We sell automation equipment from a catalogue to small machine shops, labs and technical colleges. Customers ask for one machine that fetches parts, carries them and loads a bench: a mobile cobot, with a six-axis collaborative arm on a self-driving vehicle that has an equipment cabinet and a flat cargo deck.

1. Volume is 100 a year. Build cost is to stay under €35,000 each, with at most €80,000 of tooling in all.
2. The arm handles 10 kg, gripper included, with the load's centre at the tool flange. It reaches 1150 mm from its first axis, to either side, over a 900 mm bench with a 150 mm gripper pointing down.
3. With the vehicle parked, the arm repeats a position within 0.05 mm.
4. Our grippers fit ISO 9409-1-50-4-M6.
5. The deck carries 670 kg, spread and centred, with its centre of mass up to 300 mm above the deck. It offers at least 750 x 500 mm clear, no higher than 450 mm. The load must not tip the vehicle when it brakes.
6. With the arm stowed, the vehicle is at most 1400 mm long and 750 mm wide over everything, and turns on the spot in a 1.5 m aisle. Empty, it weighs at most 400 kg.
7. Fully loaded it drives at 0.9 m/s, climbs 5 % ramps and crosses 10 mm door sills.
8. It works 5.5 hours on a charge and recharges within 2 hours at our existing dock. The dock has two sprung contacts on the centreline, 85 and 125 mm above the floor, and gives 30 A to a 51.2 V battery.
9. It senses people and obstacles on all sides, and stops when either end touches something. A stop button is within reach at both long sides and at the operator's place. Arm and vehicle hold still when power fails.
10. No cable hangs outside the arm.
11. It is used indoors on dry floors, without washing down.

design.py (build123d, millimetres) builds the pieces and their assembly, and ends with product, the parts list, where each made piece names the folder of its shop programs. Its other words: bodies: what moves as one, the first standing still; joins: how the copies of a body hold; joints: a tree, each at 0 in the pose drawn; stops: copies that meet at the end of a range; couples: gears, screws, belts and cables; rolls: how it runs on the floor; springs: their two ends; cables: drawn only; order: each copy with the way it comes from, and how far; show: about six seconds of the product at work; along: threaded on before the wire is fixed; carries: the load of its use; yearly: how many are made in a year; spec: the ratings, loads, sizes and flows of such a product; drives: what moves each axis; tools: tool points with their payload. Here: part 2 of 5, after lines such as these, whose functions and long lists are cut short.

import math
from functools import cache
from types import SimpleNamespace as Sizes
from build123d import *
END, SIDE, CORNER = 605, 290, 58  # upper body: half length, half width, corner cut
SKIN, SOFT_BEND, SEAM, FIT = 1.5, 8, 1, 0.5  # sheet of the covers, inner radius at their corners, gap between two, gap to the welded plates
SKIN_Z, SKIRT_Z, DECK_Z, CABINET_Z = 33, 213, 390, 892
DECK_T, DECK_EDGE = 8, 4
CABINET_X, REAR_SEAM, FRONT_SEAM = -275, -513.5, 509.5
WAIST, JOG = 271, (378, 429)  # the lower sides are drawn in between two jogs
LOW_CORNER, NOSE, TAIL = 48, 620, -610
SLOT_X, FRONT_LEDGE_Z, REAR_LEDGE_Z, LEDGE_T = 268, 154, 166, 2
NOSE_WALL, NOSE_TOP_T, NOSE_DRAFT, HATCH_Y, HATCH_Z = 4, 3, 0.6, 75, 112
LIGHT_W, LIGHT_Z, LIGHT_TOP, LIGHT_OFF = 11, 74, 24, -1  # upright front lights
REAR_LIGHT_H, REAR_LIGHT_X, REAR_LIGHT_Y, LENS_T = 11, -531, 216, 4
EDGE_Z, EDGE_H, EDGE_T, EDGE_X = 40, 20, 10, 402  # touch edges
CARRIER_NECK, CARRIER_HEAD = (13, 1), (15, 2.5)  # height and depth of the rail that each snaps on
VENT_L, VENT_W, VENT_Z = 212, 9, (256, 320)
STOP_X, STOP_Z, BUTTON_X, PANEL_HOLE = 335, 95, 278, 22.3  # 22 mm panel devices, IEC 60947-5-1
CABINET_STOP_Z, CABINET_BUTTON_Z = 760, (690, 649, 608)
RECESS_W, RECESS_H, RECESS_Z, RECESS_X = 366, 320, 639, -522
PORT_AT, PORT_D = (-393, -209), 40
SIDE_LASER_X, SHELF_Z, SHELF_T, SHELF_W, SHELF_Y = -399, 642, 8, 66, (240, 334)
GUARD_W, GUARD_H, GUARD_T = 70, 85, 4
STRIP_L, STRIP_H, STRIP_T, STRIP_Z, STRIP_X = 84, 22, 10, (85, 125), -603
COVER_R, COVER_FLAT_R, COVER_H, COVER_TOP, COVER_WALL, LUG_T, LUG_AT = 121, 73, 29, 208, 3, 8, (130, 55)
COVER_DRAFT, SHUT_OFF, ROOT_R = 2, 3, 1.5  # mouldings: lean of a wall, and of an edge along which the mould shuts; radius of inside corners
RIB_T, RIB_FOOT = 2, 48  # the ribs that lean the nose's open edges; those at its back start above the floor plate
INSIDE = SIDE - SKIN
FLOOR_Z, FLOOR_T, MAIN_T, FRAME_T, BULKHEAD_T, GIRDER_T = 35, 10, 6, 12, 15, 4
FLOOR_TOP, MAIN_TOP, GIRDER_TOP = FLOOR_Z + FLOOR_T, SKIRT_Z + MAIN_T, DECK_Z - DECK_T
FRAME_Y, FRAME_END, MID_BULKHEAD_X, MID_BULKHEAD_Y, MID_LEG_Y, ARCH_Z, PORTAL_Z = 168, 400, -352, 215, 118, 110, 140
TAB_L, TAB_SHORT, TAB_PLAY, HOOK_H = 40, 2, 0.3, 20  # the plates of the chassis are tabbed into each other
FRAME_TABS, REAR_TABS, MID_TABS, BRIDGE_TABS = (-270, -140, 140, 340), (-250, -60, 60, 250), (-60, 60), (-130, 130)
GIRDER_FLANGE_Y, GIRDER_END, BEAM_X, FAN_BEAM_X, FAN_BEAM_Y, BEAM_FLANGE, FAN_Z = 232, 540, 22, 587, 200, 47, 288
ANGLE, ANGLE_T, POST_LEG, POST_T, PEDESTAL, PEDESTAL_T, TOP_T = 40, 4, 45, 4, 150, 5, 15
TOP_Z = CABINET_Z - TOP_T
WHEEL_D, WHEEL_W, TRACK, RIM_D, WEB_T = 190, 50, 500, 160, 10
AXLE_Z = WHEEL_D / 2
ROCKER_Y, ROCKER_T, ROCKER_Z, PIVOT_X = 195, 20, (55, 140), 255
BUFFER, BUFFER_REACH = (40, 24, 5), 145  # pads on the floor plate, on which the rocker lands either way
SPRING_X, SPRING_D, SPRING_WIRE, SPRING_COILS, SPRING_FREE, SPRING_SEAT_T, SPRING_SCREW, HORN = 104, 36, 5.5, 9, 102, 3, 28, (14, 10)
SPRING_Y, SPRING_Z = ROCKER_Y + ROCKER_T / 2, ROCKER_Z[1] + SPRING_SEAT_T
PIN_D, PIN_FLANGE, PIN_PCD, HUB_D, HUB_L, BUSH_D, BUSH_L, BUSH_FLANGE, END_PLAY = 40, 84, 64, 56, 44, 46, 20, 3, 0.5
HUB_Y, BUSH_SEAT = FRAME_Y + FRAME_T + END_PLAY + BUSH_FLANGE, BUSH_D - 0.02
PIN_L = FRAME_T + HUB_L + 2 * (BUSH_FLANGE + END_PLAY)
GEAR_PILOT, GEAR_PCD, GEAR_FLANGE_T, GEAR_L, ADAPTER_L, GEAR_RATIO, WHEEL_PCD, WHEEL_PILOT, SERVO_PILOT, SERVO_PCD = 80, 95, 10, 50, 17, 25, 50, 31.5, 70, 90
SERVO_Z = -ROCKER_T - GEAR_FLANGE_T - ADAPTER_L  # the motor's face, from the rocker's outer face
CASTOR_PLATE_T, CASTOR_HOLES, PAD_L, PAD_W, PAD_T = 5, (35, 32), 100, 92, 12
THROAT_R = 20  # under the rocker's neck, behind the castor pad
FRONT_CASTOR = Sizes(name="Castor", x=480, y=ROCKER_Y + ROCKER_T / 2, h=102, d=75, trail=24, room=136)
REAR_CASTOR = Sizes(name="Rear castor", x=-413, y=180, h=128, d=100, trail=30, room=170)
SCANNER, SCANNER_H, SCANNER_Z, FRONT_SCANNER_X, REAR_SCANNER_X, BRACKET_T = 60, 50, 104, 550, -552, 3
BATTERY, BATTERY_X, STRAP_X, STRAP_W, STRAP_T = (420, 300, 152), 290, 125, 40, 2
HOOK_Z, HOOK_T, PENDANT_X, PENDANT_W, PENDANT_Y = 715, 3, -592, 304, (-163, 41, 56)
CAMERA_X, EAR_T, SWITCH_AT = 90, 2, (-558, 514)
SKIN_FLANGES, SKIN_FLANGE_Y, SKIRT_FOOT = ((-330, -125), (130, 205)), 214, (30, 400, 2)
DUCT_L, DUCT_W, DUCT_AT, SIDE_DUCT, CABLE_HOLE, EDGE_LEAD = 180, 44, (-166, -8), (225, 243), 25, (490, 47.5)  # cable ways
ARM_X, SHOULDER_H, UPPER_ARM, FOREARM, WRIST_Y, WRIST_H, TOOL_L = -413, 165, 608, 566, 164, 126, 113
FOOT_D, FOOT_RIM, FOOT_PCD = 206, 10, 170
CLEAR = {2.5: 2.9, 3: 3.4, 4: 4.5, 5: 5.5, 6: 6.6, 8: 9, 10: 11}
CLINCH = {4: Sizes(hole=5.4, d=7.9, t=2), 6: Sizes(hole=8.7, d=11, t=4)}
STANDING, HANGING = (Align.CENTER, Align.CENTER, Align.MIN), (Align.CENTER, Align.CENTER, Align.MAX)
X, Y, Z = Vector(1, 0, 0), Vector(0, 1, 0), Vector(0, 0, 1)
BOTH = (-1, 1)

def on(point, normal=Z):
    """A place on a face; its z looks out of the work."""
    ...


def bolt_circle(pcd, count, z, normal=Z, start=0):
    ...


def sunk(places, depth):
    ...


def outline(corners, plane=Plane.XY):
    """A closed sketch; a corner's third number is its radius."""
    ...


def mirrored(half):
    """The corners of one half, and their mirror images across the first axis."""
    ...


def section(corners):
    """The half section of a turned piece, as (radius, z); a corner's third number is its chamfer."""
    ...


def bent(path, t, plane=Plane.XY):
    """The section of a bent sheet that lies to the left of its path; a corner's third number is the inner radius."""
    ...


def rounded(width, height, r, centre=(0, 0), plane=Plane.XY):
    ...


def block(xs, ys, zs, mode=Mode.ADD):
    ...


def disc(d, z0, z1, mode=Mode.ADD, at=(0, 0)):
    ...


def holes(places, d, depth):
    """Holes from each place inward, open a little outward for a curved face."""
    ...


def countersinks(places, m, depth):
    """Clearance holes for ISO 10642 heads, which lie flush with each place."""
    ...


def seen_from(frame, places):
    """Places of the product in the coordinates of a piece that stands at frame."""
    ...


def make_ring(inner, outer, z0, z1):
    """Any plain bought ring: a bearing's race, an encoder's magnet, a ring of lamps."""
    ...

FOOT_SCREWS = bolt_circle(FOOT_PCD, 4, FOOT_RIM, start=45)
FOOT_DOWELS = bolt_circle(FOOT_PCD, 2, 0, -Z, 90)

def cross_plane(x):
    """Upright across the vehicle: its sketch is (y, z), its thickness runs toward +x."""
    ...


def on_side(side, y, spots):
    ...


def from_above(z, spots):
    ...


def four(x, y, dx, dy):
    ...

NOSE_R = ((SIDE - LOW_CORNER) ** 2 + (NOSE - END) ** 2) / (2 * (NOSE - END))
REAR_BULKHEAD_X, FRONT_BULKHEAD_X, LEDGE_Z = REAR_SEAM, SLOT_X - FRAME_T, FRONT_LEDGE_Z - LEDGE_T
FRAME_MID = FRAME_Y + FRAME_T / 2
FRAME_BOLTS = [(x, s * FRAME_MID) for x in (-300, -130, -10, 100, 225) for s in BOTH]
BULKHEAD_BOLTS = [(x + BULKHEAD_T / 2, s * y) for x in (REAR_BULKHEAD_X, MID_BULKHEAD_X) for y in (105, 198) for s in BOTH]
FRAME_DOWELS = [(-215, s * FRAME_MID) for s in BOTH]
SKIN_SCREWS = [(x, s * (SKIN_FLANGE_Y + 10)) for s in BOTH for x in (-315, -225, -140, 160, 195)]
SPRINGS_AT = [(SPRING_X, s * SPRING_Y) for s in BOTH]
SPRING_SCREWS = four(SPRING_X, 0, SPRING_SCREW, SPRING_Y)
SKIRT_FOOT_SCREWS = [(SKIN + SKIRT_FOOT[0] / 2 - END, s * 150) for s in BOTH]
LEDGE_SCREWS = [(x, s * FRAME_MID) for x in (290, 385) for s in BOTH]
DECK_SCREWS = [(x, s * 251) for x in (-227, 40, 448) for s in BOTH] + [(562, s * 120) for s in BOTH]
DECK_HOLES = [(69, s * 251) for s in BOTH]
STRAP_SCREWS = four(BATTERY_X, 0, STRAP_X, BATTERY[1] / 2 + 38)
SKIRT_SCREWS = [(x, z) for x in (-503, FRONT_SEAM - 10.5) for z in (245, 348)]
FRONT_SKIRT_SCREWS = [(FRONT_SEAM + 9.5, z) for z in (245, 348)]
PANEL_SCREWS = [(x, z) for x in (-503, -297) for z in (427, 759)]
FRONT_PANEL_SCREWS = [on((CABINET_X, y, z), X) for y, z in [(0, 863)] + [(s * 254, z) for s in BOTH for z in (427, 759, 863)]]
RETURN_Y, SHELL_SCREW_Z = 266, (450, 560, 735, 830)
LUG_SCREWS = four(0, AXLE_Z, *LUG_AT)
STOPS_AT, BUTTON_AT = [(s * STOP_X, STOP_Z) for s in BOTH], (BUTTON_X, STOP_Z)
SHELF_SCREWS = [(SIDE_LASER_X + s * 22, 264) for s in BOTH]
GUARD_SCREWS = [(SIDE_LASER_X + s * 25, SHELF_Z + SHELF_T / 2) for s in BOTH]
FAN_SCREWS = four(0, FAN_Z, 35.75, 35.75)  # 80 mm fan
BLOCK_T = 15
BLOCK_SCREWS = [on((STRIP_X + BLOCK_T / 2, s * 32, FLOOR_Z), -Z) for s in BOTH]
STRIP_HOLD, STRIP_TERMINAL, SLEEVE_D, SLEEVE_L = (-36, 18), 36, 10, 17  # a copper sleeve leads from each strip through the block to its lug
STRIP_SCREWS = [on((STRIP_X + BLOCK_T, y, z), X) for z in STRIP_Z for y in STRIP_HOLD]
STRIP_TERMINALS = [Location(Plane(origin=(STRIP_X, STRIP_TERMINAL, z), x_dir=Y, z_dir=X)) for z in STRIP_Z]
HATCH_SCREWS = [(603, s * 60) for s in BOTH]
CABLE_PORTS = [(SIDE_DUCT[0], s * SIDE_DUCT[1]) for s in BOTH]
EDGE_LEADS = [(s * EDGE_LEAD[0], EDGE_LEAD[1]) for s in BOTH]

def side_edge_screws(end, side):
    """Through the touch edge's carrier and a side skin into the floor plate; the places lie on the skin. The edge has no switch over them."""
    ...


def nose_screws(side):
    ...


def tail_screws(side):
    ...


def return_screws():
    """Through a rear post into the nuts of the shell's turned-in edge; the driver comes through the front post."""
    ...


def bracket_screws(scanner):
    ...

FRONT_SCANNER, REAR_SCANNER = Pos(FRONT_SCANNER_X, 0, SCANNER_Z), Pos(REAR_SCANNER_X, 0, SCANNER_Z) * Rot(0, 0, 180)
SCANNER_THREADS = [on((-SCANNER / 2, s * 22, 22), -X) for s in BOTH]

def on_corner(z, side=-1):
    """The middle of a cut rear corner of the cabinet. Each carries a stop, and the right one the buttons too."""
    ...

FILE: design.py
# Bought cases: length over the ears, width, height, cooling fins, where they stand
def case_sizes(length, width, height, fins, *places, pitch=8):
    return Sizes(length=length, width=width, height=height, fins=fins, places=places, pitch=pitch)


COMPUTER = case_sizes(180, 120, 60, 9, Pos(-175, -100, MAIN_TOP))
SAFETY = case_sizes(90, 110, 95, 0, Pos(-30, -100, MAIN_TOP), pitch=3)
CONVERTER = case_sizes(170, 70, 45, 6, Pos(-180, 122, MAIN_TOP), pitch=7)
CONTACTOR = case_sizes(74, 46, 62, 0, *[Pos(x, y, MAIN_TOP) for x, y in ((-228, 45), (-143, 45), (-55, 112), (-55, 161))])  # wheels, arm, arm again, charging
FUSE_BOX = case_sizes(76, 120, 40, 0, Pos(-28, 25, MAIN_TOP))
WHEEL_DRIVE = case_sizes(180, 100, 48, 7, *[Location(Plane(origin=(ARM_X, -PEDESTAL / 2, z), x_dir=Z, z_dir=-Y)) for z in (490, 750)])
CAMERA = case_sizes(100, 46, 60, 0, Pos(CAMERA_X, 0, FLOOR_TOP) * Rot(0, 0, 90))
ARM_CONTROLLER = case_sizes(360, 130, 125, 8, Location(Plane(origin=(ARM_X, PEDESTAL / 2, 590), x_dir=Z, z_dir=Y)))
ROUTER = case_sizes(150, 80, 32, 0, Location(Plane(origin=(ARM_X + PEDESTAL / 2, 0, 760), x_dir=Z, z_dir=X)))
PEDESTAL_PORT = on((ARM_X, PEDESTAL / 2, 825), Y)
CLIP_AT, CLIP_SCREW, CLIP_T, CLIP_AXIS = Location(Plane(origin=(ARM_X - PEDESTAL / 2, 0, 400), x_dir=Z, z_dir=-X)), 11.5, 1.6, 5.3  # holds the pendant's cable


def ear_screws(case):
    spots = four(0, 0, case.length / 2 - 7, case.width / 2 - 14) if case.width > 50 else [(s * (case.length / 2 - 7), 0) for s in BOTH]
    return from_above(EAR_T, spots)


def case_threads(*cases):
    return [at * place for case in cases for at in case.places for place in sunk(ear_screws(case), EAR_T)]


def castor_screws(x, y, z):
    return [on((*spot, z), -Z) for spot in four(x, y, *CASTOR_HOLES)]


# ================================================================ vehicle: welded chassis and upper frame
def nose_plan(inset, start, plane=Plane.XY):
    """The bowed front with its cut corners, from x = start on."""
    side, r = SIDE - inset, NOSE_R - inset
    cut = END + SIDE - LOW_CORNER - inset * math.sqrt(2)
    with BuildSketch(plane) as plan:
        Polygon(*mirrored([(start, -side), (cut - side, -side), (NOSE + 20, NOSE + 20 - cut)]), align=None)
        with Locations((NOSE - NOSE_R, 0)):
            Circle(r, mode=Mode.INTERSECT)
        fillet([v for v in plan.vertices() if v.X > start + 1], max(10 - inset, 6))
    return plan.sketch


def waist_plan(start, end, inset):
    """Half the outline between the side skins, from x = start to end."""
    shift = inset * math.tan(math.atan2(SIDE - WAIST, JOG[1] - JOG[0]) / 2)
    jogs = [(s * (x + shift), inset - y, 10) for s in BOTH for x, y in list(zip(JOG, (WAIST, SIDE)))[::s]]
    return [c for c in jogs if start < c[0] < end]


def tab_slots(width, height, spots, depth):
    with Locations(*spots):
        Box(width + 2 * TAB_PLAY, height + 2 * TAB_PLAY, depth, align=STANDING, mode=Mode.SUBTRACT)


def floor_tabs(middles, t):
    """Under an upright plate; they are plug-welded from below."""
    for middle in middles:
        block((middle - TAB_L / 2, middle + TAB_L / 2), (FLOOR_Z + TAB_SHORT, FLOOR_TOP), (0, t))


def make_floor_plate():
    tail, inner = TAIL + SKIN, ROCKER_Y - 12
    wheel_bay = [(-105, SKIN - WAIST), (-105, -inner, 6), (-48, -inner), (-48, 12 - FRAME_Y, 6), (48, 12 - FRAME_Y, 6), (48, -inner), (105, -inner, 6), (105, SKIN - WAIST)]
    half = [(tail, LOW_CORNER - INSIDE, 10), (tail + LOW_CORNER, -INSIDE, 10), *waist_plan(-END, 0, SKIN), *wheel_bay, *waist_plan(0, END, SKIN), (FRONT_SEAM - SEAM, -INSIDE)]
    with BuildPart() as floor:
        extrude(outline(mirrored(half)), FLOOR_T)
        extrude(nose_plan(NOSE_WALL + 0.15, FRONT_SEAM - 20), FLOOR_T)
        for c in (FRONT_CASTOR, REAR_CASTOR):
            holes(from_above(FLOOR_T, [(c.x, s * c.y) for s in BOTH]), c.room, FLOOR_T)
        holes(from_above(FLOOR_T, [(CAMERA_X, 0)]), 40, FLOOR_T)
        for x, length in ((-25, 130), (390, 190), (-210, 170)):  # lightening
            extrude(rounded(length, 200, 20, (x, 0)), FLOOR_T, mode=Mode.SUBTRACT)
        tab_slots(TAB_L, FRAME_T, [(x, s * FRAME_MID) for x in FRAME_TABS for s in BOTH], FLOOR_T)
        tab_slots(BULKHEAD_T, TAB_L, [(x + BULKHEAD_T / 2, y) for x, ys in ((REAR_BULKHEAD_X, REAR_TABS), (MID_BULKHEAD_X, MID_TABS)) for y in ys], FLOOR_T)
        here = Pos(0, 0, FLOOR_Z)
        holes(seen_from(here, case_threads(CAMERA) + sunk(bracket_screws(FRONT_SCANNER) + bracket_screws(REAR_SCANNER), BRACKET_T)), 5, FLOOR_T)
        countersinks(seen_from(here, BLOCK_SCREWS), 5, FLOOR_T)
        for side in BOTH:
            skins = side_edge_screws(-1, side) + side_edge_screws(1, side) + tail_screws(side) + on_side(side, WAIST, [p for p in LUG_SCREWS if p[1] < AXLE_Z])
            holes(seen_from(here, sunk(skins, SKIN) + sunk(nose_screws(side), NOSE_WALL)), 4, 11)
    return floor.part


def make_inner_frame():
    """Hooks into the middle bulkhead, and arches over the rear castor and the wheel's motor."""
    start, foot = MID_BULKHEAD_X + BULKHEAD_T, REAR_CASTOR.x + REAR_CASTOR.room / 2 + 8
    with BuildPart() as frame:
        extrude(outline([(start, ARCH_Z), (foot, ARCH_Z, 10), (foot, FLOOR_TOP), (-50, FLOOR_TOP), (-50, 148, 10), (50, 148, 10), (50, FLOOR_TOP), (FRAME_END, FLOOR_TOP), (FRAME_END, LEDGE_Z),
                         (FRONT_BULKHEAD_X, LEDGE_Z), (FRONT_BULKHEAD_X, SKIRT_Z), (MID_BULKHEAD_X, SKIRT_Z), (MID_BULKHEAD_X, SKIRT_Z - HOOK_H), (start, SKIRT_Z - HOOK_H)]), FRAME_T)
        floor_tabs(FRAME_TABS, FRAME_T)
        extrude(rounded(195, 100, 20, (-190, 128)), FRAME_T, mode=Mode.SUBTRACT)
        holes([on((PIVOT_X, AXLE_Z, FRAME_T))], PIN_D, FRAME_T)
        holes([Pos(PIVOT_X, AXLE_Z) * place for place in bolt_circle(PIN_PCD, 4, FRAME_T, start=45)], 8, FRAME_T)
        holes([on((x, SKIRT_Z, FRAME_T / 2), Y) for x, y in FRAME_BOLTS if y > 0], 6, 12)
        holes([on((FRAME_DOWELS[0][0], SKIRT_Z, FRAME_T / 2), Y)], 5.98, 11)
        holes([on((x, LEDGE_Z, FRAME_T / 2), Y) for x, y in LEDGE_SCREWS if y > 0], 4, 10)
    return frame.part


def bulkhead(half, x, tabs, windows):
    with BuildPart() as wall:
        extrude(outline([(y, z, *r) for z, y, *r in mirrored(half)]), BULKHEAD_T)
        floor_tabs(tabs, BULKHEAD_T)
        tab_slots(TAB_L, PAD_T, [(y, REAR_CASTOR.h + PAD_T / 2) for y in BRIDGE_TABS], BULKHEAD_T)
        for width, height, centre in windows:
            extrude(rounded(width, height, 12, centre), BULKHEAD_T, mode=Mode.SUBTRACT)
        holes([on((y, SKIRT_Z, BULKHEAD_T / 2), Y) for at, y in BULKHEAD_BOLTS if at == x + BULKHEAD_T / 2], 8, 16)
    return wall.part


def make_rear_bulkhead():
    return bulkhead([(FLOOR_TOP, INSIDE - FIT), (SKIRT_Z, INSIDE - FIT)], REAR_BULKHEAD_X, REAR_TABS, [(400, 32, (0, 78)), (150, 30, (0, 160))])


def make_middle_bulkhead():
    inner, outer, low = FRAME_Y - TAB_PLAY, FRAME_Y + FRAME_T + TAB_PLAY, SKIRT_Z - HOOK_H - TAB_PLAY
    half = [(FLOOR_TOP, MID_LEG_Y), (ARCH_Z, MID_LEG_Y, 10), (ARCH_Z, MID_BULKHEAD_Y), (SKIRT_Z, MID_BULKHEAD_Y), (SKIRT_Z, outer), (low, outer), (low, inner), (SKIRT_Z, inner)]
    return bulkhead(half, MID_BULKHEAD_X, MID_TABS, [(204, 32, (0, 78)), (150, 44, (0, 168))])


def make_front_bulkhead():
    """Rests on the steps of the inner frames, and spaces them over the rockers' pins."""
    with BuildPart() as wall:
        extrude(outline([(y, z) for z, y in mirrored([(PORTAL_Z, FRAME_Y), (LEDGE_Z, FRAME_Y), (LEDGE_Z, WAIST - SKIN - FIT), (SKIRT_Z, WAIST - SKIN - FIT)])]), FRAME_T)
    return wall.part


def make_castor_bridge():
    with BuildPart() as bridge:
        block((REAR_BULKHEAD_X + BULKHEAD_T, MID_BULKHEAD_X), (-235, 235), (0, PAD_T))
        for y in BRIDGE_TABS:
            block((REAR_BULKHEAD_X + TAB_SHORT, MID_BULKHEAD_X + BULKHEAD_T - TAB_SHORT), (y - TAB_L / 2, y + TAB_L / 2), (0, PAD_T))
        extrude(rounded(90, 200, 20, ((REAR_BULKHEAD_X + BULKHEAD_T + MID_BULKHEAD_X) / 2, 0)), PAD_T, mode=Mode.SUBTRACT)
        holes([place for s in BOTH for place in castor_screws(REAR_CASTOR.x, s * REAR_CASTOR.y, 0)], 8, PAD_T)
    return bridge.part


def upper_plan(inset, r):
    """The corners of the upper body at its right side, from the rear to the front."""
    end, side, cut = END - inset, SIDE - inset, CORNER - 0.586 * inset
    return [(-end, cut - side, r), (cut - end, -side, r), (end - cut, -side, r), (end, cut - side, r)]


def make_main_plate():
    with BuildPart() as plate:
        extrude(outline(mirrored(upper_plan(SKIN + FIT, 10))), MAIN_T)
        holes(from_above(MAIN_T, FRAME_BOLTS), CLEAR[6], MAIN_T)
        holes(from_above(MAIN_T, BULKHEAD_BOLTS), CLEAR[8], MAIN_T)
        holes(from_above(MAIN_T, CABLE_PORTS + [(ARM_X, 0)]), CABLE_HOLE, MAIN_T)
        extrude(rounded(DUCT_L, DUCT_W, 12, DUCT_AT), MAIN_T, mode=Mode.SUBTRACT)
        holes(from_above(MAIN_T, FRAME_DOWELS[:1]), 6.02, MAIN_T)
        holes(from_above(MAIN_T, FRAME_DOWELS[1:]), 6.2, MAIN_T)
        holes(from_above(MAIN_T, SKIN_SCREWS), CLEAR[4], MAIN_T)
        holes(from_above(MAIN_T, SPRINGS_AT), SPRING_D + 2, MAIN_T)
        holes(from_above(MAIN_T, STRAP_SCREWS + SPRING_SCREWS), 6, MAIN_T)
        holes(from_above(MAIN_T, SKIRT_FOOT_SCREWS), 5, MAIN_T)
        holes(seen_from(Pos(0, 0, SKIRT_Z), case_threads(COMPUTER, SAFETY, CONVERTER, CONTACTOR, FUSE_BOX)), 5, MAIN_T)
        extrude(rounded(140, 220, 20, (170, 0)), MAIN_T, mode=Mode.SUBTRACT)
    return plate.part


def make_right_girder():
    start = REAR_SEAM + ANGLE
    with BuildPart() as girder:
        extrude(bent([(-GIRDER_FLANGE_Y, GIRDER_TOP), (-INSIDE, GIRDER_TOP, GIRDER_T), (-INSIDE, MAIN_TOP)], GIRDER_T, Plane.YZ.offset(start)), GIRDER_END - start)
        for x in (-330, -100, 130, 360):
            extrude(rounded(170, 85, 20, (x, 292), Plane.XZ.offset(INSIDE - GIRDER_T)), GIRDER_T, mode=Mode.SUBTRACT)
        holes(from_above(GIRDER_TOP, [(x, y) for x, y in DECK_SCREWS if y < -GIRDER_FLANGE_Y]), CLINCH[6].hole, GIRDER_T)
        holes(on_side(-1, INSIDE, SKIRT_SCREWS[2:] + FRONT_SKIRT_SCREWS), 4, GIRDER_T)
    return girder.part


def make_left_girder():
    return mirror(make_right_girder(), Plane.XZ)


def make_cross_beam():
    half = GIRDER_FLANGE_Y - 1
    with BuildPart() as beam:
        extrude(bent([(BEAM_FLANGE, GIRDER_TOP), (0, GIRDER_TOP, GIRDER_T), (0, MAIN_TOP)], GIRDER_T, Plane.XZ), half, both=True)
        for y in (-110, 110):
            extrude(rounded(170, 90, 20, (y, 292), Plane.YZ), GIRDER_T, mode=Mode.SUBTRACT)
    return beam.part


def make_fan_beam():
    with BuildPart() as beam:
        extrude(bent([(0, MAIN_TOP), (0, GIRDER_TOP, GIRDER_T), (-BEAM_FLANGE, GIRDER_TOP)], GIRDER_T, Plane.XZ), FAN_BEAM_Y, both=True)
        holes([on((0, 0, FAN_Z), X)], 76, GIRDER_T)
        holes([on((0, y, z), X) for y, z in FAN_SCREWS], 4, GIRDER_T)
        holes(from_above(GIRDER_TOP, [(x - FAN_BEAM_X, y) for x, y in DECK_SCREWS if abs(y) < FAN_BEAM_Y]), CLINCH[6].hole, GIRDER_T)
    return beam.part


def make_pedestal():
    with BuildPart() as tube:
        extrude(rounded(PEDESTAL, PEDESTAL, 2 * PEDESTAL_T), TOP_Z - MAIN_TOP)
        extrude(rounded(PEDESTAL - 2 * PEDESTAL_T, PEDESTAL - 2 * PEDESTAL_T, PEDESTAL_T), TOP_Z - MAIN_TOP, mode=Mode.SUBTRACT)
        here = Pos(ARM_X, 0, MAIN_TOP)
        holes(seen_from(here, case_threads(ARM_CONTROLLER, WHEEL_DRIVE, ROUTER) + [CLIP_AT * Pos(CLIP_SCREW, 0, 0)]), 5, PEDESTAL_T)
        holes(seen_from(here, [PEDESTAL_PORT]), CABLE_HOLE, PEDESTAL_T)
    return tube.part


def make_top_plate():
    inset = SKIN + FIT
    with BuildPart() as top:
        extrude(outline(mirrored(upper_plan(inset, SOFT_BEND)[:2] + [(CABINET_X - inset, inset - SIDE, 2)])), TOP_T)
        holes(from_above(TOP_T, [(ARM_X, 0)]), 60, TOP_T)
        holes(from_above(TOP_T, [PORT_AT]), PORT_D, TOP_T)
        foot = Pos(ARM_X, 0, TOP_T)
        holes([foot * place for place in sunk(FOOT_SCREWS, FOOT_RIM)], 8, TOP_T)
        holes([foot * on(place.position) for place in FOOT_DOWELS], 7.97, TOP_T)
    return top.part


def angle_section(plane=Plane.XY):
    return outline([(0, 0), (ANGLE, 0), (ANGLE, ANGLE_T), (ANGLE_T, ANGLE_T), (ANGLE_T, ANGLE), (0, ANGLE)], plane)


REAR_POST_AT = Pos(REAR_SEAM, -INSIDE, MAIN_TOP)


def make_right_rear_post():
    with BuildPart() as post:
        extrude(angle_section(), TOP_Z - MAIN_TOP)
        holes(seen_from(REAR_POST_AT, on_side(-1, INSIDE, SKIRT_SCREWS[:2] + PANEL_SCREWS[:2])), 4, ANGLE_T)
        holes(seen_from(REAR_POST_AT, return_screws()[::2]), CLEAR[4], ANGLE_T)
    return post.part


def make_left_rear_post():
    return mirror(make_right_rear_post(), Plane.XZ)


def make_right_front_post():
    x = CABINET_X - SKIN
    with BuildPart() as post:
        extrude(bent([(x - POST_LEG, -INSIDE), (x, -INSIDE, POST_T), (x, POST_LEG - INSIDE)], POST_T, Plane.XY.offset(GIRDER_TOP)), TOP_Z - GIRDER_TOP)
        holes(on_side(-1, INSIDE, PANEL_SCREWS[2:]) + sunk(FRONT_PANEL_SCREWS[1:4], SKIN), 4, POST_T)
        holes([on((x, -RETURN_Y, z), X) for z in SHELL_SCREW_Z], 10, POST_T)  # for the driver of the shell's screws
    return post.part


def make_left_front_post():
    return mirror(make_right_front_post(), Plane.XZ)


RAIL_X = (REAR_SEAM + ANGLE, CABINET_X - SKIN - POST_LEG)
RAIL_L = RAIL_X[1] - RAIL_X[0]


def make_right_rail():
    """Lies along z, from the rear post on; the shelf is screwed to its leg along y."""
    with BuildPart() as rail:
        extrude(angle_section(), RAIL_L)
        holes([on((0, INSIDE - y, x - RAIL_X[0]), -X) for x, y in SHELF_SCREWS], CLEAR[4], ANGLE_T)
    return rail.part


def make_left_rail():
    return mirror(make_right_rail(), Plane.XZ)


def make_panel_tab():
    with BuildPart() as tab:
        block((-20, 20), (TOP_Z - 28, TOP_Z), (0, GIRDER_T))
        holes([on((0, FRONT_PANEL_SCREWS[0].position.Z, GIRDER_T))], 4, GIRDER_T)
    return tab.part


# ================================================================ vehicle: rockers, wheels and castors
GEAR_SCREWS, SERVO_SCREWS = bolt_circle(GEAR_PCD, 8, 0, start=22.5), bolt_circle(SERVO_PCD, 4, -8, -Z, 45)
ADAPTER_THREADS = bolt_circle(SERVO_PCD, 4, SERVO_Z, -Z, 45)
WHEEL_SCREWS = bolt_circle(WHEEL_PCD, 6, GEAR_L + WEB_T)
WHEEL_Z = TRACK / 2 - WHEEL_W / 2 - ROCKER_Y - ROCKER_T  # the rim's inner edge, from the rocker's outer face


def make_rocker():
    """Its neck keeps its depth into the slot of the castor pad, as a tab that stays clear of the castor's plate."""
    (low, high), c, boss = ROCKER_Z, FRONT_CASTOR, 56
    top, heel, nose, back, front = c.h + PAD_T, c.x - PAD_L / 2, c.x + PAD_L / 2, SPRING_X - HORN[0] / 2, SPRING_X + HORN[0] / 2
    neck = [(c.x - 58, c.h + TAB_SHORT, THROAT_R), (heel + TAB_L, c.h + TAB_SHORT), (heel + TAB_L, top)]
    horn = [(front, high), (front, high + HORN[1], 3), (back, high + HORN[1], 3), (back, high)]  # centres the spring
    with BuildPart() as rocker:
        extrude(outline([(-boss, AXLE_Z - boss, 50), (45, AXLE_Z - boss, 30), (90, low, 30), (c.x - 74, low, 6), *neck, (nose, top), (nose, top + 12, 5), (heel, high, 30),
                         *horn, (70, high, 30), (35, AXLE_Z + boss, 30), (-boss, AXLE_Z + boss, 50)]), ROCKER_T)
        axle = Pos(0, AXLE_Z, ROCKER_T)
        holes([axle], GEAR_PILOT + 0.02, ROCKER_T)
        holes([axle * place for place in GEAR_SCREWS], CLEAR[6], ROCKER_T)
        holes([Pos(PIVOT_X, 0) * axle], HUB_D, ROCKER_T)
    return rocker.part


def make_buffer():
    with BuildPart() as pad:
        Box(*BUFFER, align=STANDING)
    return pad.part


def make_traction_spring():
    return make_ring(SPRING_D - 2 * SPRING_WIRE, SPRING_D, 0, MAIN_TOP - SPRING_Z)


def make_spring_seat():
    with BuildPart() as seat:
        disc(SPRING_D + 1, 0, SPRING_SEAT_T)
        tab_slots(HORN[0], ROCKER_T, [(0, 0)], SPRING_SEAT_T)
    return seat.part


def make_spring_cap():
    """Its screws are long enough to take the spring at its free length."""
    with BuildPart() as cap:
        extrude(rounded(2 * SPRING_SCREW + 20, SPRING_D + 8, 16), MAIN_T)
        holes(from_above(MAIN_T, [(s * SPRING_SCREW, 0) for s in BOTH]), CLEAR[6], MAIN_T)
    return cap.part


def make_castor_pad():
    with BuildPart() as pad:
        extrude(rounded(PAD_L, PAD_W, 6), PAD_T)
        tab_slots(TAB_L, ROCKER_T, [((TAB_L - PAD_L) / 2, 0)], PAD_T)  # open to the rear
        holes(castor_screws(0, 0, 0), 8, PAD_T)
    return pad.part


def make_rocker_hub(stock=0):
    """The seat of the bushes keeps its stock until the hub is welded in."""
    bore, seat, shoulder = BUSH_SEAT / 2 - stock, HUB_D / 2 - 0.03, ROCKER_Y + ROCKER_T - HUB_Y
    with BuildPart() as hub:
        revolve(section([(bore, 0, 0.5 + stock), (seat, 0, 0.8), (seat, shoulder), (seat + 4, shoulder), (seat + 4, HUB_L, 0.5), (bore, HUB_L, 0.5 + stock)]), Axis.Z)
    return hub.part


def make_bush():
    with BuildPart() as bush:
        revolve(section([(PIN_D / 2 + 0.02, 0), (BUSH_D / 2 + 3, 0), (BUSH_D / 2 + 3, -BUSH_FLANGE), (BUSH_D / 2, -BUSH_FLANGE), (BUSH_D / 2, -BUSH_L, 0.5), (PIN_D / 2 + 0.02, -BUSH_L)]), Axis.Z)
    return bush.part


PIN_SCREWS = bolt_circle(PIN_PCD, 4, -8, -Z, 45)


def make_pivot_pin():
    with BuildPart() as pin:
        revolve(section([(0, -8), (PIN_FLANGE / 2, -8, 0.5), (PIN_FLANGE / 2, 0, 0.5), (PIN_D / 2 - 0.02, 0), (PIN_D / 2 - 0.02, PIN_L, 1), (0, PIN_L)]), Axis.Z)
        holes(PIN_SCREWS, CLEAR[8], 8)
        holes([on(Z * PIN_L)], 8, 18)
    return pin.part


def make_pin_washer():
    with BuildPart() as washer:
        disc(BUSH_D + 8, 0, 5)
        holes([on(Z * 5)], CLEAR[8], 5)
    return washer.part


def make_wheel_hub():
    rim, a, b = RIM_D / 2 - 0.03, WHEEL_Z, WHEEL_Z + WHEEL_W
    with BuildPart() as hub:
        revolve(section([(WHEEL_PILOT / 2 + 0.02, GEAR_L, 0.5), (rim - 8, GEAR_L), (rim - 8, a, 0.5), (rim, a, 1), (rim, b, 1), (WHEEL_PILOT / 2 + 0.02, b, 0.5)]), Axis.Z)
        holes(WHEEL_SCREWS, CLEAR[8], WEB_T)
    return hub.part


def make_tyre():
    with BuildPart() as tyre:
        revolve(outline([(RIM_D / 2, WHEEL_Z), (WHEEL_D / 2, WHEEL_Z, 4), (WHEEL_D / 2, WHEEL_Z + WHEEL_W, 4), (RIM_D / 2, WHEEL_Z + WHEEL_W)], Plane.XZ), Axis.Z)
    return tyre.part


def make_gearbox():
    """Its barrel passes through the rocker, and holds the wheel's bearings round the second stage."""
    barrel_r, flange, end = GEAR_PILOT / 2 - 0.01, -ROCKER_T - GEAR_FLANGE_T, GEAR_L - 6
    with BuildPart() as case:
        extrude(rounded(80, 80, 4, plane=Plane.XY.offset(SERVO_Z)), ADAPTER_L)
        revolve(section([(0, flange), (54, flange), (54, -ROCKER_T), (barrel_r, -ROCKER_T), (barrel_r, end, 1), (32.3, end), (32.3, GEAR_L - 23), (0, GEAR_L - 23)]), Axis.Z)
        disc(36.6, SERVO_Z, GEAR_L, Mode.SUBTRACT)
        holes([on(Z * SERVO_Z, -Z)], SERVO_PILOT + 0.02, 3.5)
        holes(sunk(GEAR_SCREWS, ROCKER_T), 6, GEAR_FLANGE_T)
        holes(ADAPTER_THREADS, 5, 14)
    return case.part


def make_gearbox_output():
    with BuildPart() as output:
        revolve(section([(0, GEAR_L - 22.7), (32, GEAR_L - 22.7), (32, GEAR_L - 5.7), (39, GEAR_L - 5.7), (39, GEAR_L), (WHEEL_PILOT / 2, GEAR_L), (WHEEL_PILOT / 2, GEAR_L + 5, 0.5), (0, GEAR_L + 5)]), Axis.Z)
        holes(sunk(WHEEL_SCREWS, WEB_T), 8, 14)
    return output.part


def make_gearbox_input():
    mouth, floor = SERVO_Z + 5, SERVO_Z + 36
    with BuildPart() as sun:
        revolve(section([(9.52, mouth, 0.5), (18, mouth), (18, GEAR_L - 23.1), (0, GEAR_L - 23.1), (0, floor), (9.52, floor)]), Axis.Z)
        block((0, 12.3), (-3, 3), (mouth, floor), Mode.SUBTRACT)
    return sun.part


def make_servo_case():
    with BuildPart() as case:
        extrude(rounded(80, 80, 4), -8)
        with BuildSketch(Plane.XY.offset(-8)):
            RegularPolygon(39, 8, major_radius=False, rotation=22.5)
        extrude(amount=-122)
        disc(72, -160, -130)  # brake and encoder
        disc(SERVO_PILOT - 0.02, 0, 3)
        block((-50, -39), (-14, 14), (-120, -92))  # plug
        disc(40.6, -110, -8, Mode.SUBTRACT)
        disc(19.6, -8, 3, Mode.SUBTRACT)
        holes(SERVO_SCREWS, CLEAR[5], 8)
    return case.part


def make_servo_rotor():
    with BuildPart() as rotor:
        disc(40, -109.7, -8.3)
        disc(19, -8.3, 35)
        block((0, 12), (-3, 3), (14, 34))  # DIN 6885 key, 6 x 6
    return rotor.part


def make_castor_plate():
    with BuildPart() as plate:
        extrude(rounded(90, 84, 8), -CASTOR_PLATE_T)
        disc(68, -11, -CASTOR_PLATE_T)
        disc(20, -18, -11)
        holes(castor_screws(0, 0, -CASTOR_PLATE_T), CLEAR[8], CASTOR_PLATE_T)
    return plate.part


def castor_axle(c):
    return Vector(-c.trail, 0, c.d / 2 - c.h)


def make_castor_fork(c):
    axle = castor_axle(c)
    with BuildPart() as fork:
        disc(66, -18, -11.1)
        disc(20.2, -18, -11, Mode.SUBTRACT)
        for y in (-18.2, 22.2):
            extrude(outline([(22, -18), (-22, -18), (axle.X - 16, axle.Z - 12, 9), (axle.X + 10, axle.Z - 12, 9)], Plane.XZ.offset(-y)), 4)
        with Locations(on(axle, Y)):
            Cylinder(6, 46)
    return fork.part


def make_castor_wheel(c):
    with BuildPart() as wheel:
        revolve(outline([(6.05, -18), (c.d / 2, -18, 4), (c.d / 2, 18, 4), (6.05, 18)], Plane.XZ), Axis.Z)
    return wheel.part


# ================================================================ vehicle: covers
def make_right_skin():
    path = [(REAR_SEAM + SEAM, -SIDE), *[(x, y, SOFT_BEND) for x, y, _ in waist_plan(-END, END, 0)], (FRONT_SEAM, -SIDE)]
    with BuildPart() as skin:
        extrude(bent(path, SKIN, Plane.XY.offset(SKIN_Z)), SKIRT_Z - 0.5 - SKIN_Z)
        block((SLOT_X, END), (-SIDE - 1, 0), (FRONT_LEDGE_Z, SKIRT_Z), Mode.SUBTRACT)
        for back, front in SKIN_FLANGES:  # screwed under the main plate
            block((back - 2, front + 2), (-SIDE, 0), (SKIRT_Z - 4, SKIRT_Z), Mode.SUBTRACT)
            extrude(bent([(-SKIN_FLANGE_Y, SKIRT_Z), (-WAIST, SKIRT_Z, SKIN), (-WAIST, SKIRT_Z - 8)], SKIN, Plane.YZ.offset(back)), front - back, dir=X)
        holes(from_above(SKIRT_Z, [p for p in SKIN_SCREWS if p[1] < 0]), CLINCH[4].hole, SKIN)
        holes(on_side(-1, WAIST, [(0, AXLE_Z)]), WHEEL_D + 22, SKIN)
        holes(on_side(-1, WAIST, STOPS_AT + [BUTTON_AT]), PANEL_HOLE, SKIN)
        holes(on_side(-1, WAIST, [p for p in LUG_SCREWS if p[1] > AXLE_Z]), CLINCH[4].hole, SKIN)
        holes(on_side(-1, WAIST, [p for p in LUG_SCREWS if p[1] < AXLE_Z]) + side_edge_screws(-1, -1) + side_edge_screws(1, -1), CLEAR[4], SKIN)
        holes(on_side(-1, SIDE, EDGE_LEADS), CLEAR[4], SKIN)
    return skin.part


def make_left_skin():
    return mirror(make_right_skin(), Plane.XZ)


def cover_limits(top):
    """Trims a wheel cover level above and below."""
    low, (above, below) = SKIN_Z - AXLE_Z, [40 * math.tan(math.radians(lean)) for lean in (COVER_DRAFT, SHUT_OFF)]
    extrude(outline([(low, 0), (top - AXLE_Z, 0), (top - AXLE_Z - above, 40), (low + below, 40)], Plane.YZ), 200, both=True, mode=Mode.INTERSECT)


def cover_lugs(inset):
    slant = math.degrees(math.atan2(LUG_AT[1], LUG_AT[0]))
    with BuildPart() as lugs:
        for angle in (slant, -slant, 180 + slant, 180 - slant):
            extrude(outline(mirrored([(105, inset - 36), (156 - inset, inset - 21, 2)]), Plane.XY.rotated((0, 0, angle))), LUG_T - inset, taper=3)
        if inset:
            fillet(lugs.edges().group_by(Axis.Z)[-1], ROOT_R)
    return lugs.part


def wheel_cover_room():
    """Under the dome and the lugs, less a boss at each screw."""
    w = COVER_WALL
    with BuildPart() as room:
        revolve(outline([(0, 0), (COVER_R - w, 0), (COVER_R - 8 - w, 18, ROOT_R), (COVER_R - 15, 21), (COVER_FLAT_R, COVER_H - w), (0, COVER_H - w)], Plane.XZ), Axis.Z)
        add(cover_lugs(w))
        with Locations(*four(0, 0, *LUG_AT)):
            Cone(5.5, 6, LUG_T, align=STANDING, mode=Mode.SUBTRACT)
        cover_limits(COVER_TOP - w)
    return room.part


def make_wheel_cover():
    """Built about the wheel's axle, with y up and z outward."""
    w, lugs = COVER_WALL, from_above(LUG_T, four(0, 0, *LUG_AT))
    with BuildPart() as cover:
        revolve(outline([(0, 0), (COVER_R + 10, 0), (COVER_R + 9.8, w), (COVER_R - 1, w, ROOT_R), (COVER_R - 8, 19, 4), (COVER_R - 14, 24), (COVER_FLAT_R, COVER_H), (0, COVER_H)], Plane.XZ), Axis.Z)
        add(cover_lugs(0))
        fillet([e for e in cover.edges().filter_by(GeomType.CIRCLE).filter_by_position(Axis.Z, LUG_T - 0.01, LUG_T + 0.01) if e.radius > COVER_FLAT_R], ROOT_R)
        cover_limits(COVER_TOP)
        add(wheel_cover_room(), mode=Mode.SUBTRACT)
        holes(lugs, CLEAR[4], LUG_T)
        holes(lugs, 8.2, 2.5)
    return cover.part


def tail_path():
    half = [(REAR_SEAM, -SIDE), (TAIL + LOW_CORNER, -SIDE, SOFT_BEND), (TAIL, LOW_CORNER - SIDE, SOFT_BEND)]
    return mirrored(half)[::-1]

def make_rear_cover():
    top = REAR_LEDGE_Z - LEDGE_T
    with BuildPart() as cover:
        extrude(bent(tail_path(), SKIN, Plane.XY.offset(SKIN_Z)), top - SKIN_Z)
        for side in BOTH:
            block((TAIL - 1, REAR_LIGHT_X), (side * REAR_LIGHT_Y, side * (SIDE + 1)), (top - REAR_LIGHT_H, top), Mode.SUBTRACT)
            holes(tail_screws(side), CLEAR[4], SKIN)
        extrude(rounded(STRIP_L + 6, STRIP_Z[1] - STRIP_Z[0] + STRIP_H + 6, 2, (0, sum(STRIP_Z) / 2), Plane.YZ.offset(TAIL)), SKIN, mode=Mode.SUBTRACT)
    return cover.part


def make_rear_ledge():
    with BuildPart() as ledge:
        extrude(outline([(*c[:2], c[2] + SKIN) if len(c) > 2 else c for c in tail_path()]), LEDGE_T)
        extrude(rounded(140, 68, 33, (REAR_SCANNER_X + 36, 0)), LEDGE_T, mode=Mode.SUBTRACT)
    return ledge.part


def make_rear_lens():
    """The right one; the left is the same, turned over."""
    path = [(TAIL, -REAR_LIGHT_Y - 0.3), *[(x, y, SOFT_BEND + SKIN - LENS_T) for x, y, _ in tail_path()[3:5]], (REAR_LIGHT_X - 0.3, -SIDE)]
    with BuildPart() as lens:
        extrude(bent(path, LENS_T), REAR_LIGHT_H / 2, both=True)
    return lens.part


def make_front_ledge():
    start, gap = SLOT_X + FIT, SKIN + FIT
    with BuildPart() as ledge:
        extrude(outline(mirrored([(start, gap - WAIST), *waist_plan(0, END, gap), (FRONT_SEAM, gap - SIDE)])), LEDGE_T)
        holes(from_above(LEDGE_T, LEDGE_SCREWS), CLEAR[4], LEDGE_T)
    return ledge.part


def nose_lean(z):
    return (z - SKIN_Z) * math.tan(math.radians(NOSE_DRAFT))


def front_light(side):
    """On the cut corner, at the ledge's height; z is up and x looks out."""
    out = Vector(1, side, 0).normalized()
    middle = Vector(END - LOW_CORNER / 2, side * (SIDE - LOW_CORNER / 2), FRONT_LEDGE_Z) - out * nose_lean(FRONT_LEDGE_Z)
    return Location(Plane(origin=middle + Vector(out.X, -out.Y, 0) * LIGHT_OFF, x_dir=out, z_dir=Z))


def nose_body(inset, start, top):
    with BuildPart() as body:
        extrude(nose_plan(inset, start, Plane.XY.offset(SKIN_Z)), top - SKIN_Z, taper=NOSE_DRAFT)
    return body.part


def light_ribs(side):
    """A wedge behind a light; the window parts it into two ribs."""
    low, lean = LIGHT_Z - FRONT_LEDGE_Z, math.tan(math.radians(SHUT_OFF))
    foot, half = nose_lean(FRONT_LEDGE_Z) - nose_lean(LIGHT_Z) - NOSE_WALL, LIGHT_W / 2 + RIB_T
    with BuildPart() as wedge:
        extrude(outline([(foot + lean * 5, low - 5), (foot + lean * low, 0), (0, 0), (0, low - 5)], Plane.XZ), 2 * half, both=True)
        extrude(outline([(y, z) for z, y in mirrored([(low - 5, 1 - half), (0, -0.5 - half)])], Plane.YZ), LIGHT_TOP, both=True, mode=Mode.INTERSECT)
    return front_light(side) * wedge.part


@cache
def nose_room():
    """The inside, rounded under the top, and run out at the back between two ribs."""
    under, lean = FRONT_LEDGE_Z - NOSE_TOP_T, math.tan(math.radians(SHUT_OFF))
    mouth = [(z, NOSE_WALL + nose_lean(RIB_FOOT) + (z - RIB_FOOT) * lean - SIDE) for z in (SKIN_Z, under)]
    with BuildPart() as room:
        add(nose_body(NOSE_WALL, FRONT_SEAM + SEAM / 2 + RIB_T, under))
        fillet(room.edges().filter_by_position(Axis.Z, SKIN_Z + 1, under - 1).group_by(Axis.X)[0], RIB_T)
        fillet(room.edges().group_by(Axis.Z)[-1], ROOT_R)
        extrude(outline([(y, z) for z, y in mirrored(mouth)], Plane.YZ.offset(FRONT_SEAM + 8)), 80, dir=-X)
        add([light_ribs(side) for side in BOTH], mode=Mode.SUBTRACT)
    return room.part


def nose_panels():
    """What the sunk panel and the chin take out of the front, run on forward."""
    with BuildPart() as panels:
        for corners, depth in (([(94, -192), (146, -212)], 2), ([(58, -222), (88, -196)], 1.5)):
            with BuildPart(mode=Mode.PRIVATE) as panel:
                extrude(outline([(y, z) for z, y in mirrored(corners)], Plane.YZ.offset(END - 10)), 80)
                add(nose_body(depth, FRONT_SEAM, FRONT_LEDGE_Z), mode=Mode.SUBTRACT)
            add(panel.part)
    return panels.part


@cache
def nose_shell():
    """The whole lower front, with the notch for the scanner."""
    with BuildPart() as shell:
        add(nose_body(0, FRONT_SEAM + SEAM / 2, FRONT_LEDGE_Z))
        add([nose_room(), nose_panels()], mode=Mode.SUBTRACT)
        extrude(rounded(100, 76, 12, (FRONT_SCANNER_X - 12, 0)), FRONT_LEDGE_Z, mode=Mode.SUBTRACT)
    return shell.part


def hatch_zone(gap, mode):
    corners = [(HATCH_Z + gap, gap + 6 - HATCH_Y), (FRONT_LEDGE_Z + 1, gap - HATCH_Y)]
    extrude(outline([(y, z) for z, y in mirrored(corners)], Plane.YZ.offset(FRONT_SCANNER_X + 40 + gap)), 50, mode=mode)


def light_zone(gap, mode, frame=Location()):
    corners = [(LIGHT_Z - FRONT_LEDGE_Z, gap + 0.5 - LIGHT_W / 2), (1, gap - 0.5 - LIGHT_W / 2)]
    extrude(outline([(y, z) for z, y in mirrored(corners)], Plane(frame * Plane.YZ.offset(-LIGHT_TOP).location)), LIGHT_TOP + 2, mode=mode)


def nose_moulding():
    top, under = FRONT_LEDGE_Z, FRONT_LEDGE_Z - NOSE_TOP_T
    with BuildPart() as nose:
        add(nose_shell())
        hatch_zone(0, Mode.SUBTRACT)
        for side, (x, y) in zip(BOTH, HATCH_SCREWS):
            light_zone(0, Mode.SUBTRACT, front_light(side))
            block((FRONT_SEAM - 10, FRONT_SEAM + 5), (side * 45, side * (INSIDE - 15)), (top - LEDGE_T - 3, top - LEDGE_T))  # carries the ledge
            block((x - 6, x + 5), (y - side * 6, side * (HATCH_Y + 3)), (under - 2.5, under))  # carries the hatch
            with Locations((x, y, under)):
                Cone(2.9, 3.1, 8, align=HANGING)
        holes(from_above(under, HATCH_SCREWS), 2.3, 8)
    return nose.part


def make_nose():
    with BuildPart() as nose:
        add(nose_moulding())
        holes(nose_screws(-1) + nose_screws(1), CLEAR[4], NOSE_WALL + 0.5)
    return nose.part


def make_hatch():
    with BuildPart() as hatch:
        add(nose_shell())
        hatch_zone(0.6, Mode.INTERSECT)
        holes(from_above(FRONT_LEDGE_Z, HATCH_SCREWS), CLEAR[3], NOSE_TOP_T)
    return hatch.part


def make_front_lens():
    low, foot = LIGHT_Z - FRONT_LEDGE_Z, nose_lean(FRONT_LEDGE_Z) - nose_lean(LIGHT_Z)
    with BuildPart() as lens:
        extrude(outline([(foot, low), (0, 0), (-LIGHT_TOP, 0), (-LIGHT_TOP, -NOSE_TOP_T), (-NOSE_WALL, -NOSE_TOP_T), (-NOSE_WALL, low)], Plane.XZ), LIGHT_W, both=True)
        light_zone(0.3, Mode.INTERSECT)
    return lens.part


def make_lamp_strip():
    with BuildPart() as strip:
        Box(50, 8, 2, align=STANDING)
    return strip.part


def edge_plan(end, out, start):
    """The lower body's outline at the front (1) or rear (-1) from x = start on, grown by out."""
    if end > 0:
        return nose_plan(-out, start)
    cut, r = LOW_CORNER + 0.586 * out, SOFT_BEND + 1.2 * out
    return outline(mirrored([(TAIL - out, cut - SIDE - out, r), (TAIL - out + cut, -SIDE - out, r), (-start, -SIDE - out)]))


def hidden_edge_screws(end):
    return [place for s in BOTH for place in (nose_screws if end > 0 else tail_screws)(s)]


def open_edge_screws(end):
    return [place for s in BOTH for place in side_edge_screws(end, s)]


def carrier_blank(end):
    with BuildPart() as rail:
        extrude(edge_plan(end, CARRIER_HEAD[1], EDGE_X + 20), CARRIER_HEAD[0] / 2, both=True)
        extrude(edge_plan(end, CARRIER_NECK[1], EDGE_X), EDGE_H, both=True, mode=Mode.SUBTRACT)
        extrude(edge_plan(end, CARRIER_HEAD[1], EDGE_X + 20), CARRIER_NECK[0] / 2, both=True)
        extrude(edge_plan(end, 0, EDGE_X), EDGE_H, both=True, mode=Mode.SUBTRACT)
    return rail.part


def make_edge_carrier(end):
    here, t = Pos(0, 0, EDGE_Z), CARRIER_HEAD[1]
    with BuildPart() as rail:
        add(carrier_blank(end))
        countersinks(seen_from(here, sunk(hidden_edge_screws(end), -t)), 4, t + 0.5)
        holes(seen_from(here, sunk(open_edge_screws(end), -t)), CLEAR[4], t + 0.5)
    return rail.part


def make_touch_edge(end):
    """Its switch runs unbroken from one lead to the other; only the dead ends beyond them are open for screws."""
    with BuildSketch() as plan:
        add(edge_plan(end, EDGE_T, EDGE_X))
        fillet(plan.vertices().group_by(Axis.X)[0 if end > 0 else -1], 9)
    with BuildPart() as edge:
        extrude(plan.sketch, EDGE_H / 2, both=True)
        fillet(edge.edges().group_by(Axis.Z)[0] + edge.edges().group_by(Axis.Z)[-1], 7)
        extrude(edge_plan(end, 0, EDGE_X - 1), EDGE_H, both=True, mode=Mode.SUBTRACT)
        add(carrier_blank(end), mode=Mode.SUBTRACT)
        holes(seen_from(Pos(0, 0, EDGE_Z), sunk(open_edge_screws(end), -EDGE_T)), 8.2, EDGE_T - CARRIER_HEAD[1] + 0.1)
    return edge.part


def make_side_skirt():
    with BuildPart() as skirt:
        block((REAR_SEAM + SEAM, FRONT_SEAM - SEAM), (SKIRT_Z, GIRDER_TOP - 0.5), (0, SKIN))
        holes(from_above(SKIN, SKIRT_SCREWS), CLEAR[4], SKIN)
    return skirt.part


def make_front_skirt():
    path = mirrored([(FRONT_SEAM, -SIDE), *upper_plan(0, SOFT_BEND)[2:]])
    with BuildPart() as skirt:
        extrude(bent(path, SKIN, Plane.XY.offset(SKIRT_Z)), GIRDER_TOP - 0.5 - SKIRT_Z)
        with BuildSketch(Plane.YZ.offset(END)):
            with Locations(*[(0, z) for z in VENT_Z]):
                SlotOverall(VENT_L, VENT_W)
        extrude(amount=-SKIN, mode=Mode.SUBTRACT)
        holes([place for s in BOTH for place in on_side(s, SIDE, FRONT_SKIRT_SCREWS)], CLEAR[4], SKIN)
    return skirt.part


def rear_wrap(z0, z1, clear):
    """Round the cabinet end, with turned-in edges that are cut back between the heights in clear."""
    path = mirrored([(REAR_SEAM, 36 - SIDE), (REAR_SEAM, -SIDE, SKIN), *upper_plan(0, SOFT_BEND)[1::-1]])[::-1]
    with BuildPart() as wrap:
        extrude(bent(path, SKIN, Plane.XY.offset(z0)), z1 - z0)
        block((REAR_SEAM - 2 * SKIN - 1, 0), (-SIDE - 1, SIDE + 1), clear, Mode.SUBTRACT)
    return wrap.part


def make_rear_skirt():
    return rear_wrap(SKIRT_Z, GIRDER_TOP, (SKIRT_Z, MAIN_TOP + 1))


def make_skirt_foot():
    """Welded into the rear skirt, and screwed down on the main plate."""
    width, length, t = SKIRT_FOOT
    with BuildPart() as foot:
        block((SKIN - END, SKIN + width - END), (-length / 2, length / 2), (0, t))
        holes(from_above(t, SKIRT_FOOT_SCREWS), CLEAR[5], t)
    return foot.part


def make_cabinet_shell():
    with BuildPart() as shell:
        add(rear_wrap(GIRDER_TOP + 0.5, CABINET_Z, (TOP_Z - 1, CABINET_Z)))
        holes(sunk(return_screws(), ANGLE_T), CLINCH[4].hole, SKIN)
        extrude(rounded(RECESS_W, RECESS_H, 1, (0, RECESS_Z), Plane.YZ.offset(-END)), SKIN, mode=Mode.SUBTRACT)
        holes([on_corner(CABINET_STOP_Z, 1)] + [on_corner(z) for z in (CABINET_STOP_Z, *CABINET_BUTTON_Z)], PANEL_HOLE, SKIN)
    return shell.part


MAIN_SWITCH = on((SWITCH_AT[0], -RECESS_W / 2, SWITCH_AT[1]), Y)  # on the recess' side wall
RECESS_PORT = on((PENDANT_X + 22, -125, RECESS_Z - RECESS_H / 2))


def make_recess():
    """A folded tray; its walls run on past the bends to close the corners."""
    depth, w, h, turn = RECESS_X + END - SKIN, RECESS_W / 2 + SKIN, RECESS_H / 2 + SKIN, 2 * SKIN + 1
    with BuildPart() as tray:
        for half, across, plane in ((w, h, Plane.XY), (h, w, Plane.XZ)):
            extrude(bent([(-depth, -half), (SKIN, -half, SKIN), (SKIN, half, SKIN), (-depth, half)], SKIN, plane), across - turn, both=True)
        for s in BOTH:
            block((-depth, SKIN - turn), (s * (w - SKIN), s * w), (SKIN + 0.5 - h, h - SKIN - 0.5))
            block((-depth, SKIN - turn), (-w, w), (s * (h - SKIN), s * h))
        holes(seen_from(Pos(RECESS_X, 0, RECESS_Z), [RECESS_PORT]), 12, SKIN)
        holes(seen_from(Pos(RECESS_X, 0, RECESS_Z), [MAIN_SWITCH]), PANEL_HOLE, SKIN)
    return tray.part


def make_pendant_hook():
    """The pendant stands on its ledge, with the handle behind its lip."""
    low = PENDANT_Y[0] - HOOK_T
    with BuildPart() as hook:
        extrude(bent([(-62, low), (0, low, HOOK_T), (0, 0, HOOK_T), (-22, 0, HOOK_T), (-22, 14)], HOOK_T, Plane.XZ), 40, both=True)
    return hook.part


def make_right_panel():
    with BuildPart() as panel:
        extrude(bent([(REAR_SEAM + SEAM, -SIDE), (CABINET_X, -SIDE, SKIN), (CABINET_X, 12 - SIDE)], SKIN, Plane.XY.offset(GIRDER_TOP + 1)), CABINET_Z - GIRDER_TOP - 1)
        extrude(rounded(SHELF_W + 4, 74, 2, (SIDE_LASER_X, SHELF_Z + 36), Plane.XZ.offset(INSIDE)), SKIN, mode=Mode.SUBTRACT)
        holes(on_side(-1, SIDE, PANEL_SCREWS), CLEAR[4], SKIN)
    return panel.part


def make_left_panel():
    return mirror(make_right_panel(), Plane.XZ)


def make_front_panel():
    half = SIDE - 12 - SEAM
    with BuildPart() as panel:
        block((-half, half), (GIRDER_TOP + 1, TOP_Z - SEAM), (0, SKIN))
        holes(seen_from(cross_plane(CABINET_X - SKIN), FRONT_PANEL_SCREWS), CLEAR[4], SKIN)
    return panel.part


DECK_PLAN = mirrored([(CABINET_X + 0.5, -SIDE), *upper_plan(0, SOFT_BEND + SKIN)[2:]])


def make_deck():
    with BuildPart() as deck:
        extrude(outline(DECK_PLAN), DECK_T)
        fillet(deck.edges().group_by(Axis.Z)[-1].sort_by(Axis.X)[1:], DECK_EDGE)
        countersinks(from_above(DECK_T, DECK_SCREWS), 6, DECK_T)
        holes(from_above(DECK_T, DECK_HOLES), 6.5, DECK_T)
    return deck.part


def make_shelf():
    """The side scanner's; built with y outward from the vehicle's middle."""
    with BuildPart() as shelf:
        block((-SHELF_W / 2, SHELF_W / 2), SHELF_Y, (0, SHELF_T))
        holes(from_above(SHELF_T, [(x - SIDE_LASER_X, y) for x, y in SHELF_SCREWS]), CLEAR[4], SHELF_T)
        holes(on_side(1, SHELF_Y[1], [(x - SIDE_LASER_X, z - SHELF_Z) for x, z in GUARD_SCREWS]), 3, 8)
    return shelf.part


def make_guard():
    low = SHELF_Z - 4
    with BuildPart() as guard:
        extrude(outline([(y, z) for z, y in mirrored([(low, -GUARD_W / 2), (low + GUARD_H - GUARD_W / 2, -GUARD_W / 2)])]), GUARD_T)
        disc(GUARD_W, 0, GUARD_T, at=(0, low + GUARD_H - GUARD_W / 2))
        holes(from_above(GUARD_T, [(x - SIDE_LASER_X, z) for x, z in GUARD_SCREWS]), CLEAR[3], GUARD_T)
    return guard.part


def make_scanner_bracket():
    back, low = -SCANNER / 2 - BRACKET_T, FLOOR_TOP - SCANNER_Z
    with BuildPart() as bracket:
        extrude(bent([(back, 36), (back, low, BRACKET_T), (8, low)], BRACKET_T, Plane.XZ), 52, both=True)
        holes(sunk(SCANNER_THREADS, -BRACKET_T), CLEAR[4], BRACKET_T)
        holes(bracket_screws(Location()), CLEAR[5], BRACKET_T)
    return bracket.part


def make_battery_strap():
    half, top = BATTERY[1] / 2 + 0.5, BATTERY[2] - 2
    path = [(y, z, *r) for z, y, *r in mirrored([(0, half + 48), (0, half, STRAP_T), (top, half, STRAP_T)])][::-1]
    with BuildPart() as strap:
        extrude(bent(path, STRAP_T, Plane.YZ), STRAP_W / 2, both=True)
        holes(from_above(STRAP_T, [(0, y) for _, y in STRAP_SCREWS[:2]]), CLEAR[6], STRAP_T)
    return strap.part


BLOCK_AT = cross_plane(STRIP_X)


def make_strip_block():
    with BuildPart() as insulator:
        block((-STRIP_L / 2 - 6, STRIP_L / 2 + 6), (FLOOR_TOP, STRIP_Z[1] + STRIP_H / 2 + 6), (0, BLOCK_T))
        holes(seen_from(BLOCK_AT, sunk(BLOCK_SCREWS, FLOOR_T)), 5, 16)
        holes(seen_from(BLOCK_AT, STRIP_SCREWS), CLEAR[4], BLOCK_T)
        holes(seen_from(BLOCK_AT, sunk(STRIP_TERMINALS, -BLOCK_T)), SLEEVE_D + 0.5, BLOCK_T)
    return insulator.part


def make_charging_strip():
    with BuildPart() as strip:
        extrude(rounded(STRIP_L, STRIP_H, 2), -STRIP_T)
        holes(from_above(0, [(y, 0) for y in STRIP_HOLD]), 4, 6.5)
        holes([on(X * STRIP_TERMINAL)], 5, 6.8)
    return strip.part


def make_terminal_sleeve():
    with BuildPart() as sleeve:
        revolve(section([(CLEAR[5] / 2, 0), (SLEEVE_D / 2, 0, 0.3), (SLEEVE_D / 2, SLEEVE_L, 0.3), (CLEAR[5] / 2, SLEEVE_L)]), Axis.Z)
    return sleeve.part


# ================================================================ vehicle: bought units
def make_scanner_base():
    with BuildPart() as base:
        extrude(rounded(SCANNER, SCANNER, 4), SCANNER_H)
        holes(SCANNER_THREADS, 4, 10)
        corners = four(0, 0, SCANNER / 2 - 6, SCANNER / 2 - 6)  # the sunk screws of its lid
        holes(from_above(SCANNER_H, corners), 6, 2)
        for corner in corners:
            disc(4.6, SCANNER_H - 2, SCANNER_H - 0.3, at=corner)
    return base.part


def make_scanner_head():
    with BuildPart() as head:
        revolve(outline([(0, SCANNER_H), (29, SCANNER_H), (28, SCANNER_H + 39, 3), (0, SCANNER_H + 39)], Plane.XZ), Axis.Z)
    return head.part


def make_stop_body():
    with BuildPart() as body:
        revolve(section([(0, -42), (10.5, -42), (10.5, -14), (11, -14), (11, 0), (30, 0), (30, 2), (22, 9), (0, 9)]), Axis.Z)
    return body.part


def make_stop_head():
    with BuildPart() as head:
        revolve(outline([(0, 9), (19, 9), (19.5, 19, 3), (0, 21)], Plane.XZ), Axis.Z)
    return head.part


def make_button_body():
    with BuildPart() as body:
        revolve(section([(0, -32), (10, -32), (10, -14), (11, -14), (11, 0), (13.5, 0), (13.5, 2.2, 1), (10, 2.2), (10, 0.5), (7, 0.5), (7, 2.2), (0, 2.2)]), Axis.Z)
    return body.part


def make_button_lamp():
    return make_ring(14, 20, 0.5, 2.2)


def make_panel_nut():
    with BuildPart() as nut:
        with BuildSketch(Plane.XY.offset(-SKIN)):
            RegularPolygon(13.5, 6, major_radius=False)
            Circle(11, mode=Mode.SUBTRACT)
        extrude(amount=-4)
    return nut.part


def make_main_switch():
    """Goes in from behind the wall; its nut and knob stand in front."""
    with BuildPart() as switch:
        extrude(rounded(46, 46, 4, plane=Plane.XY.offset(-SKIN)), -42)
        disc(22, -SKIN, 7)
        with BuildSketch(Plane.XY.offset(7)):
            SlotOverall(21, 7)
        extrude(amount=13)
    return switch.part


def make_antenna():
    with BuildPart() as antenna:
        revolve(section([(0, 1), (PORT_D / 2 + 3, 1, 0.5), (PORT_D / 2 + 3, 0), (PORT_D / 2 - 0.3, 0), (PORT_D / 2 - 0.3, -TOP_T, 1), (0, -TOP_T)]), Axis.Z)
    return antenna.part
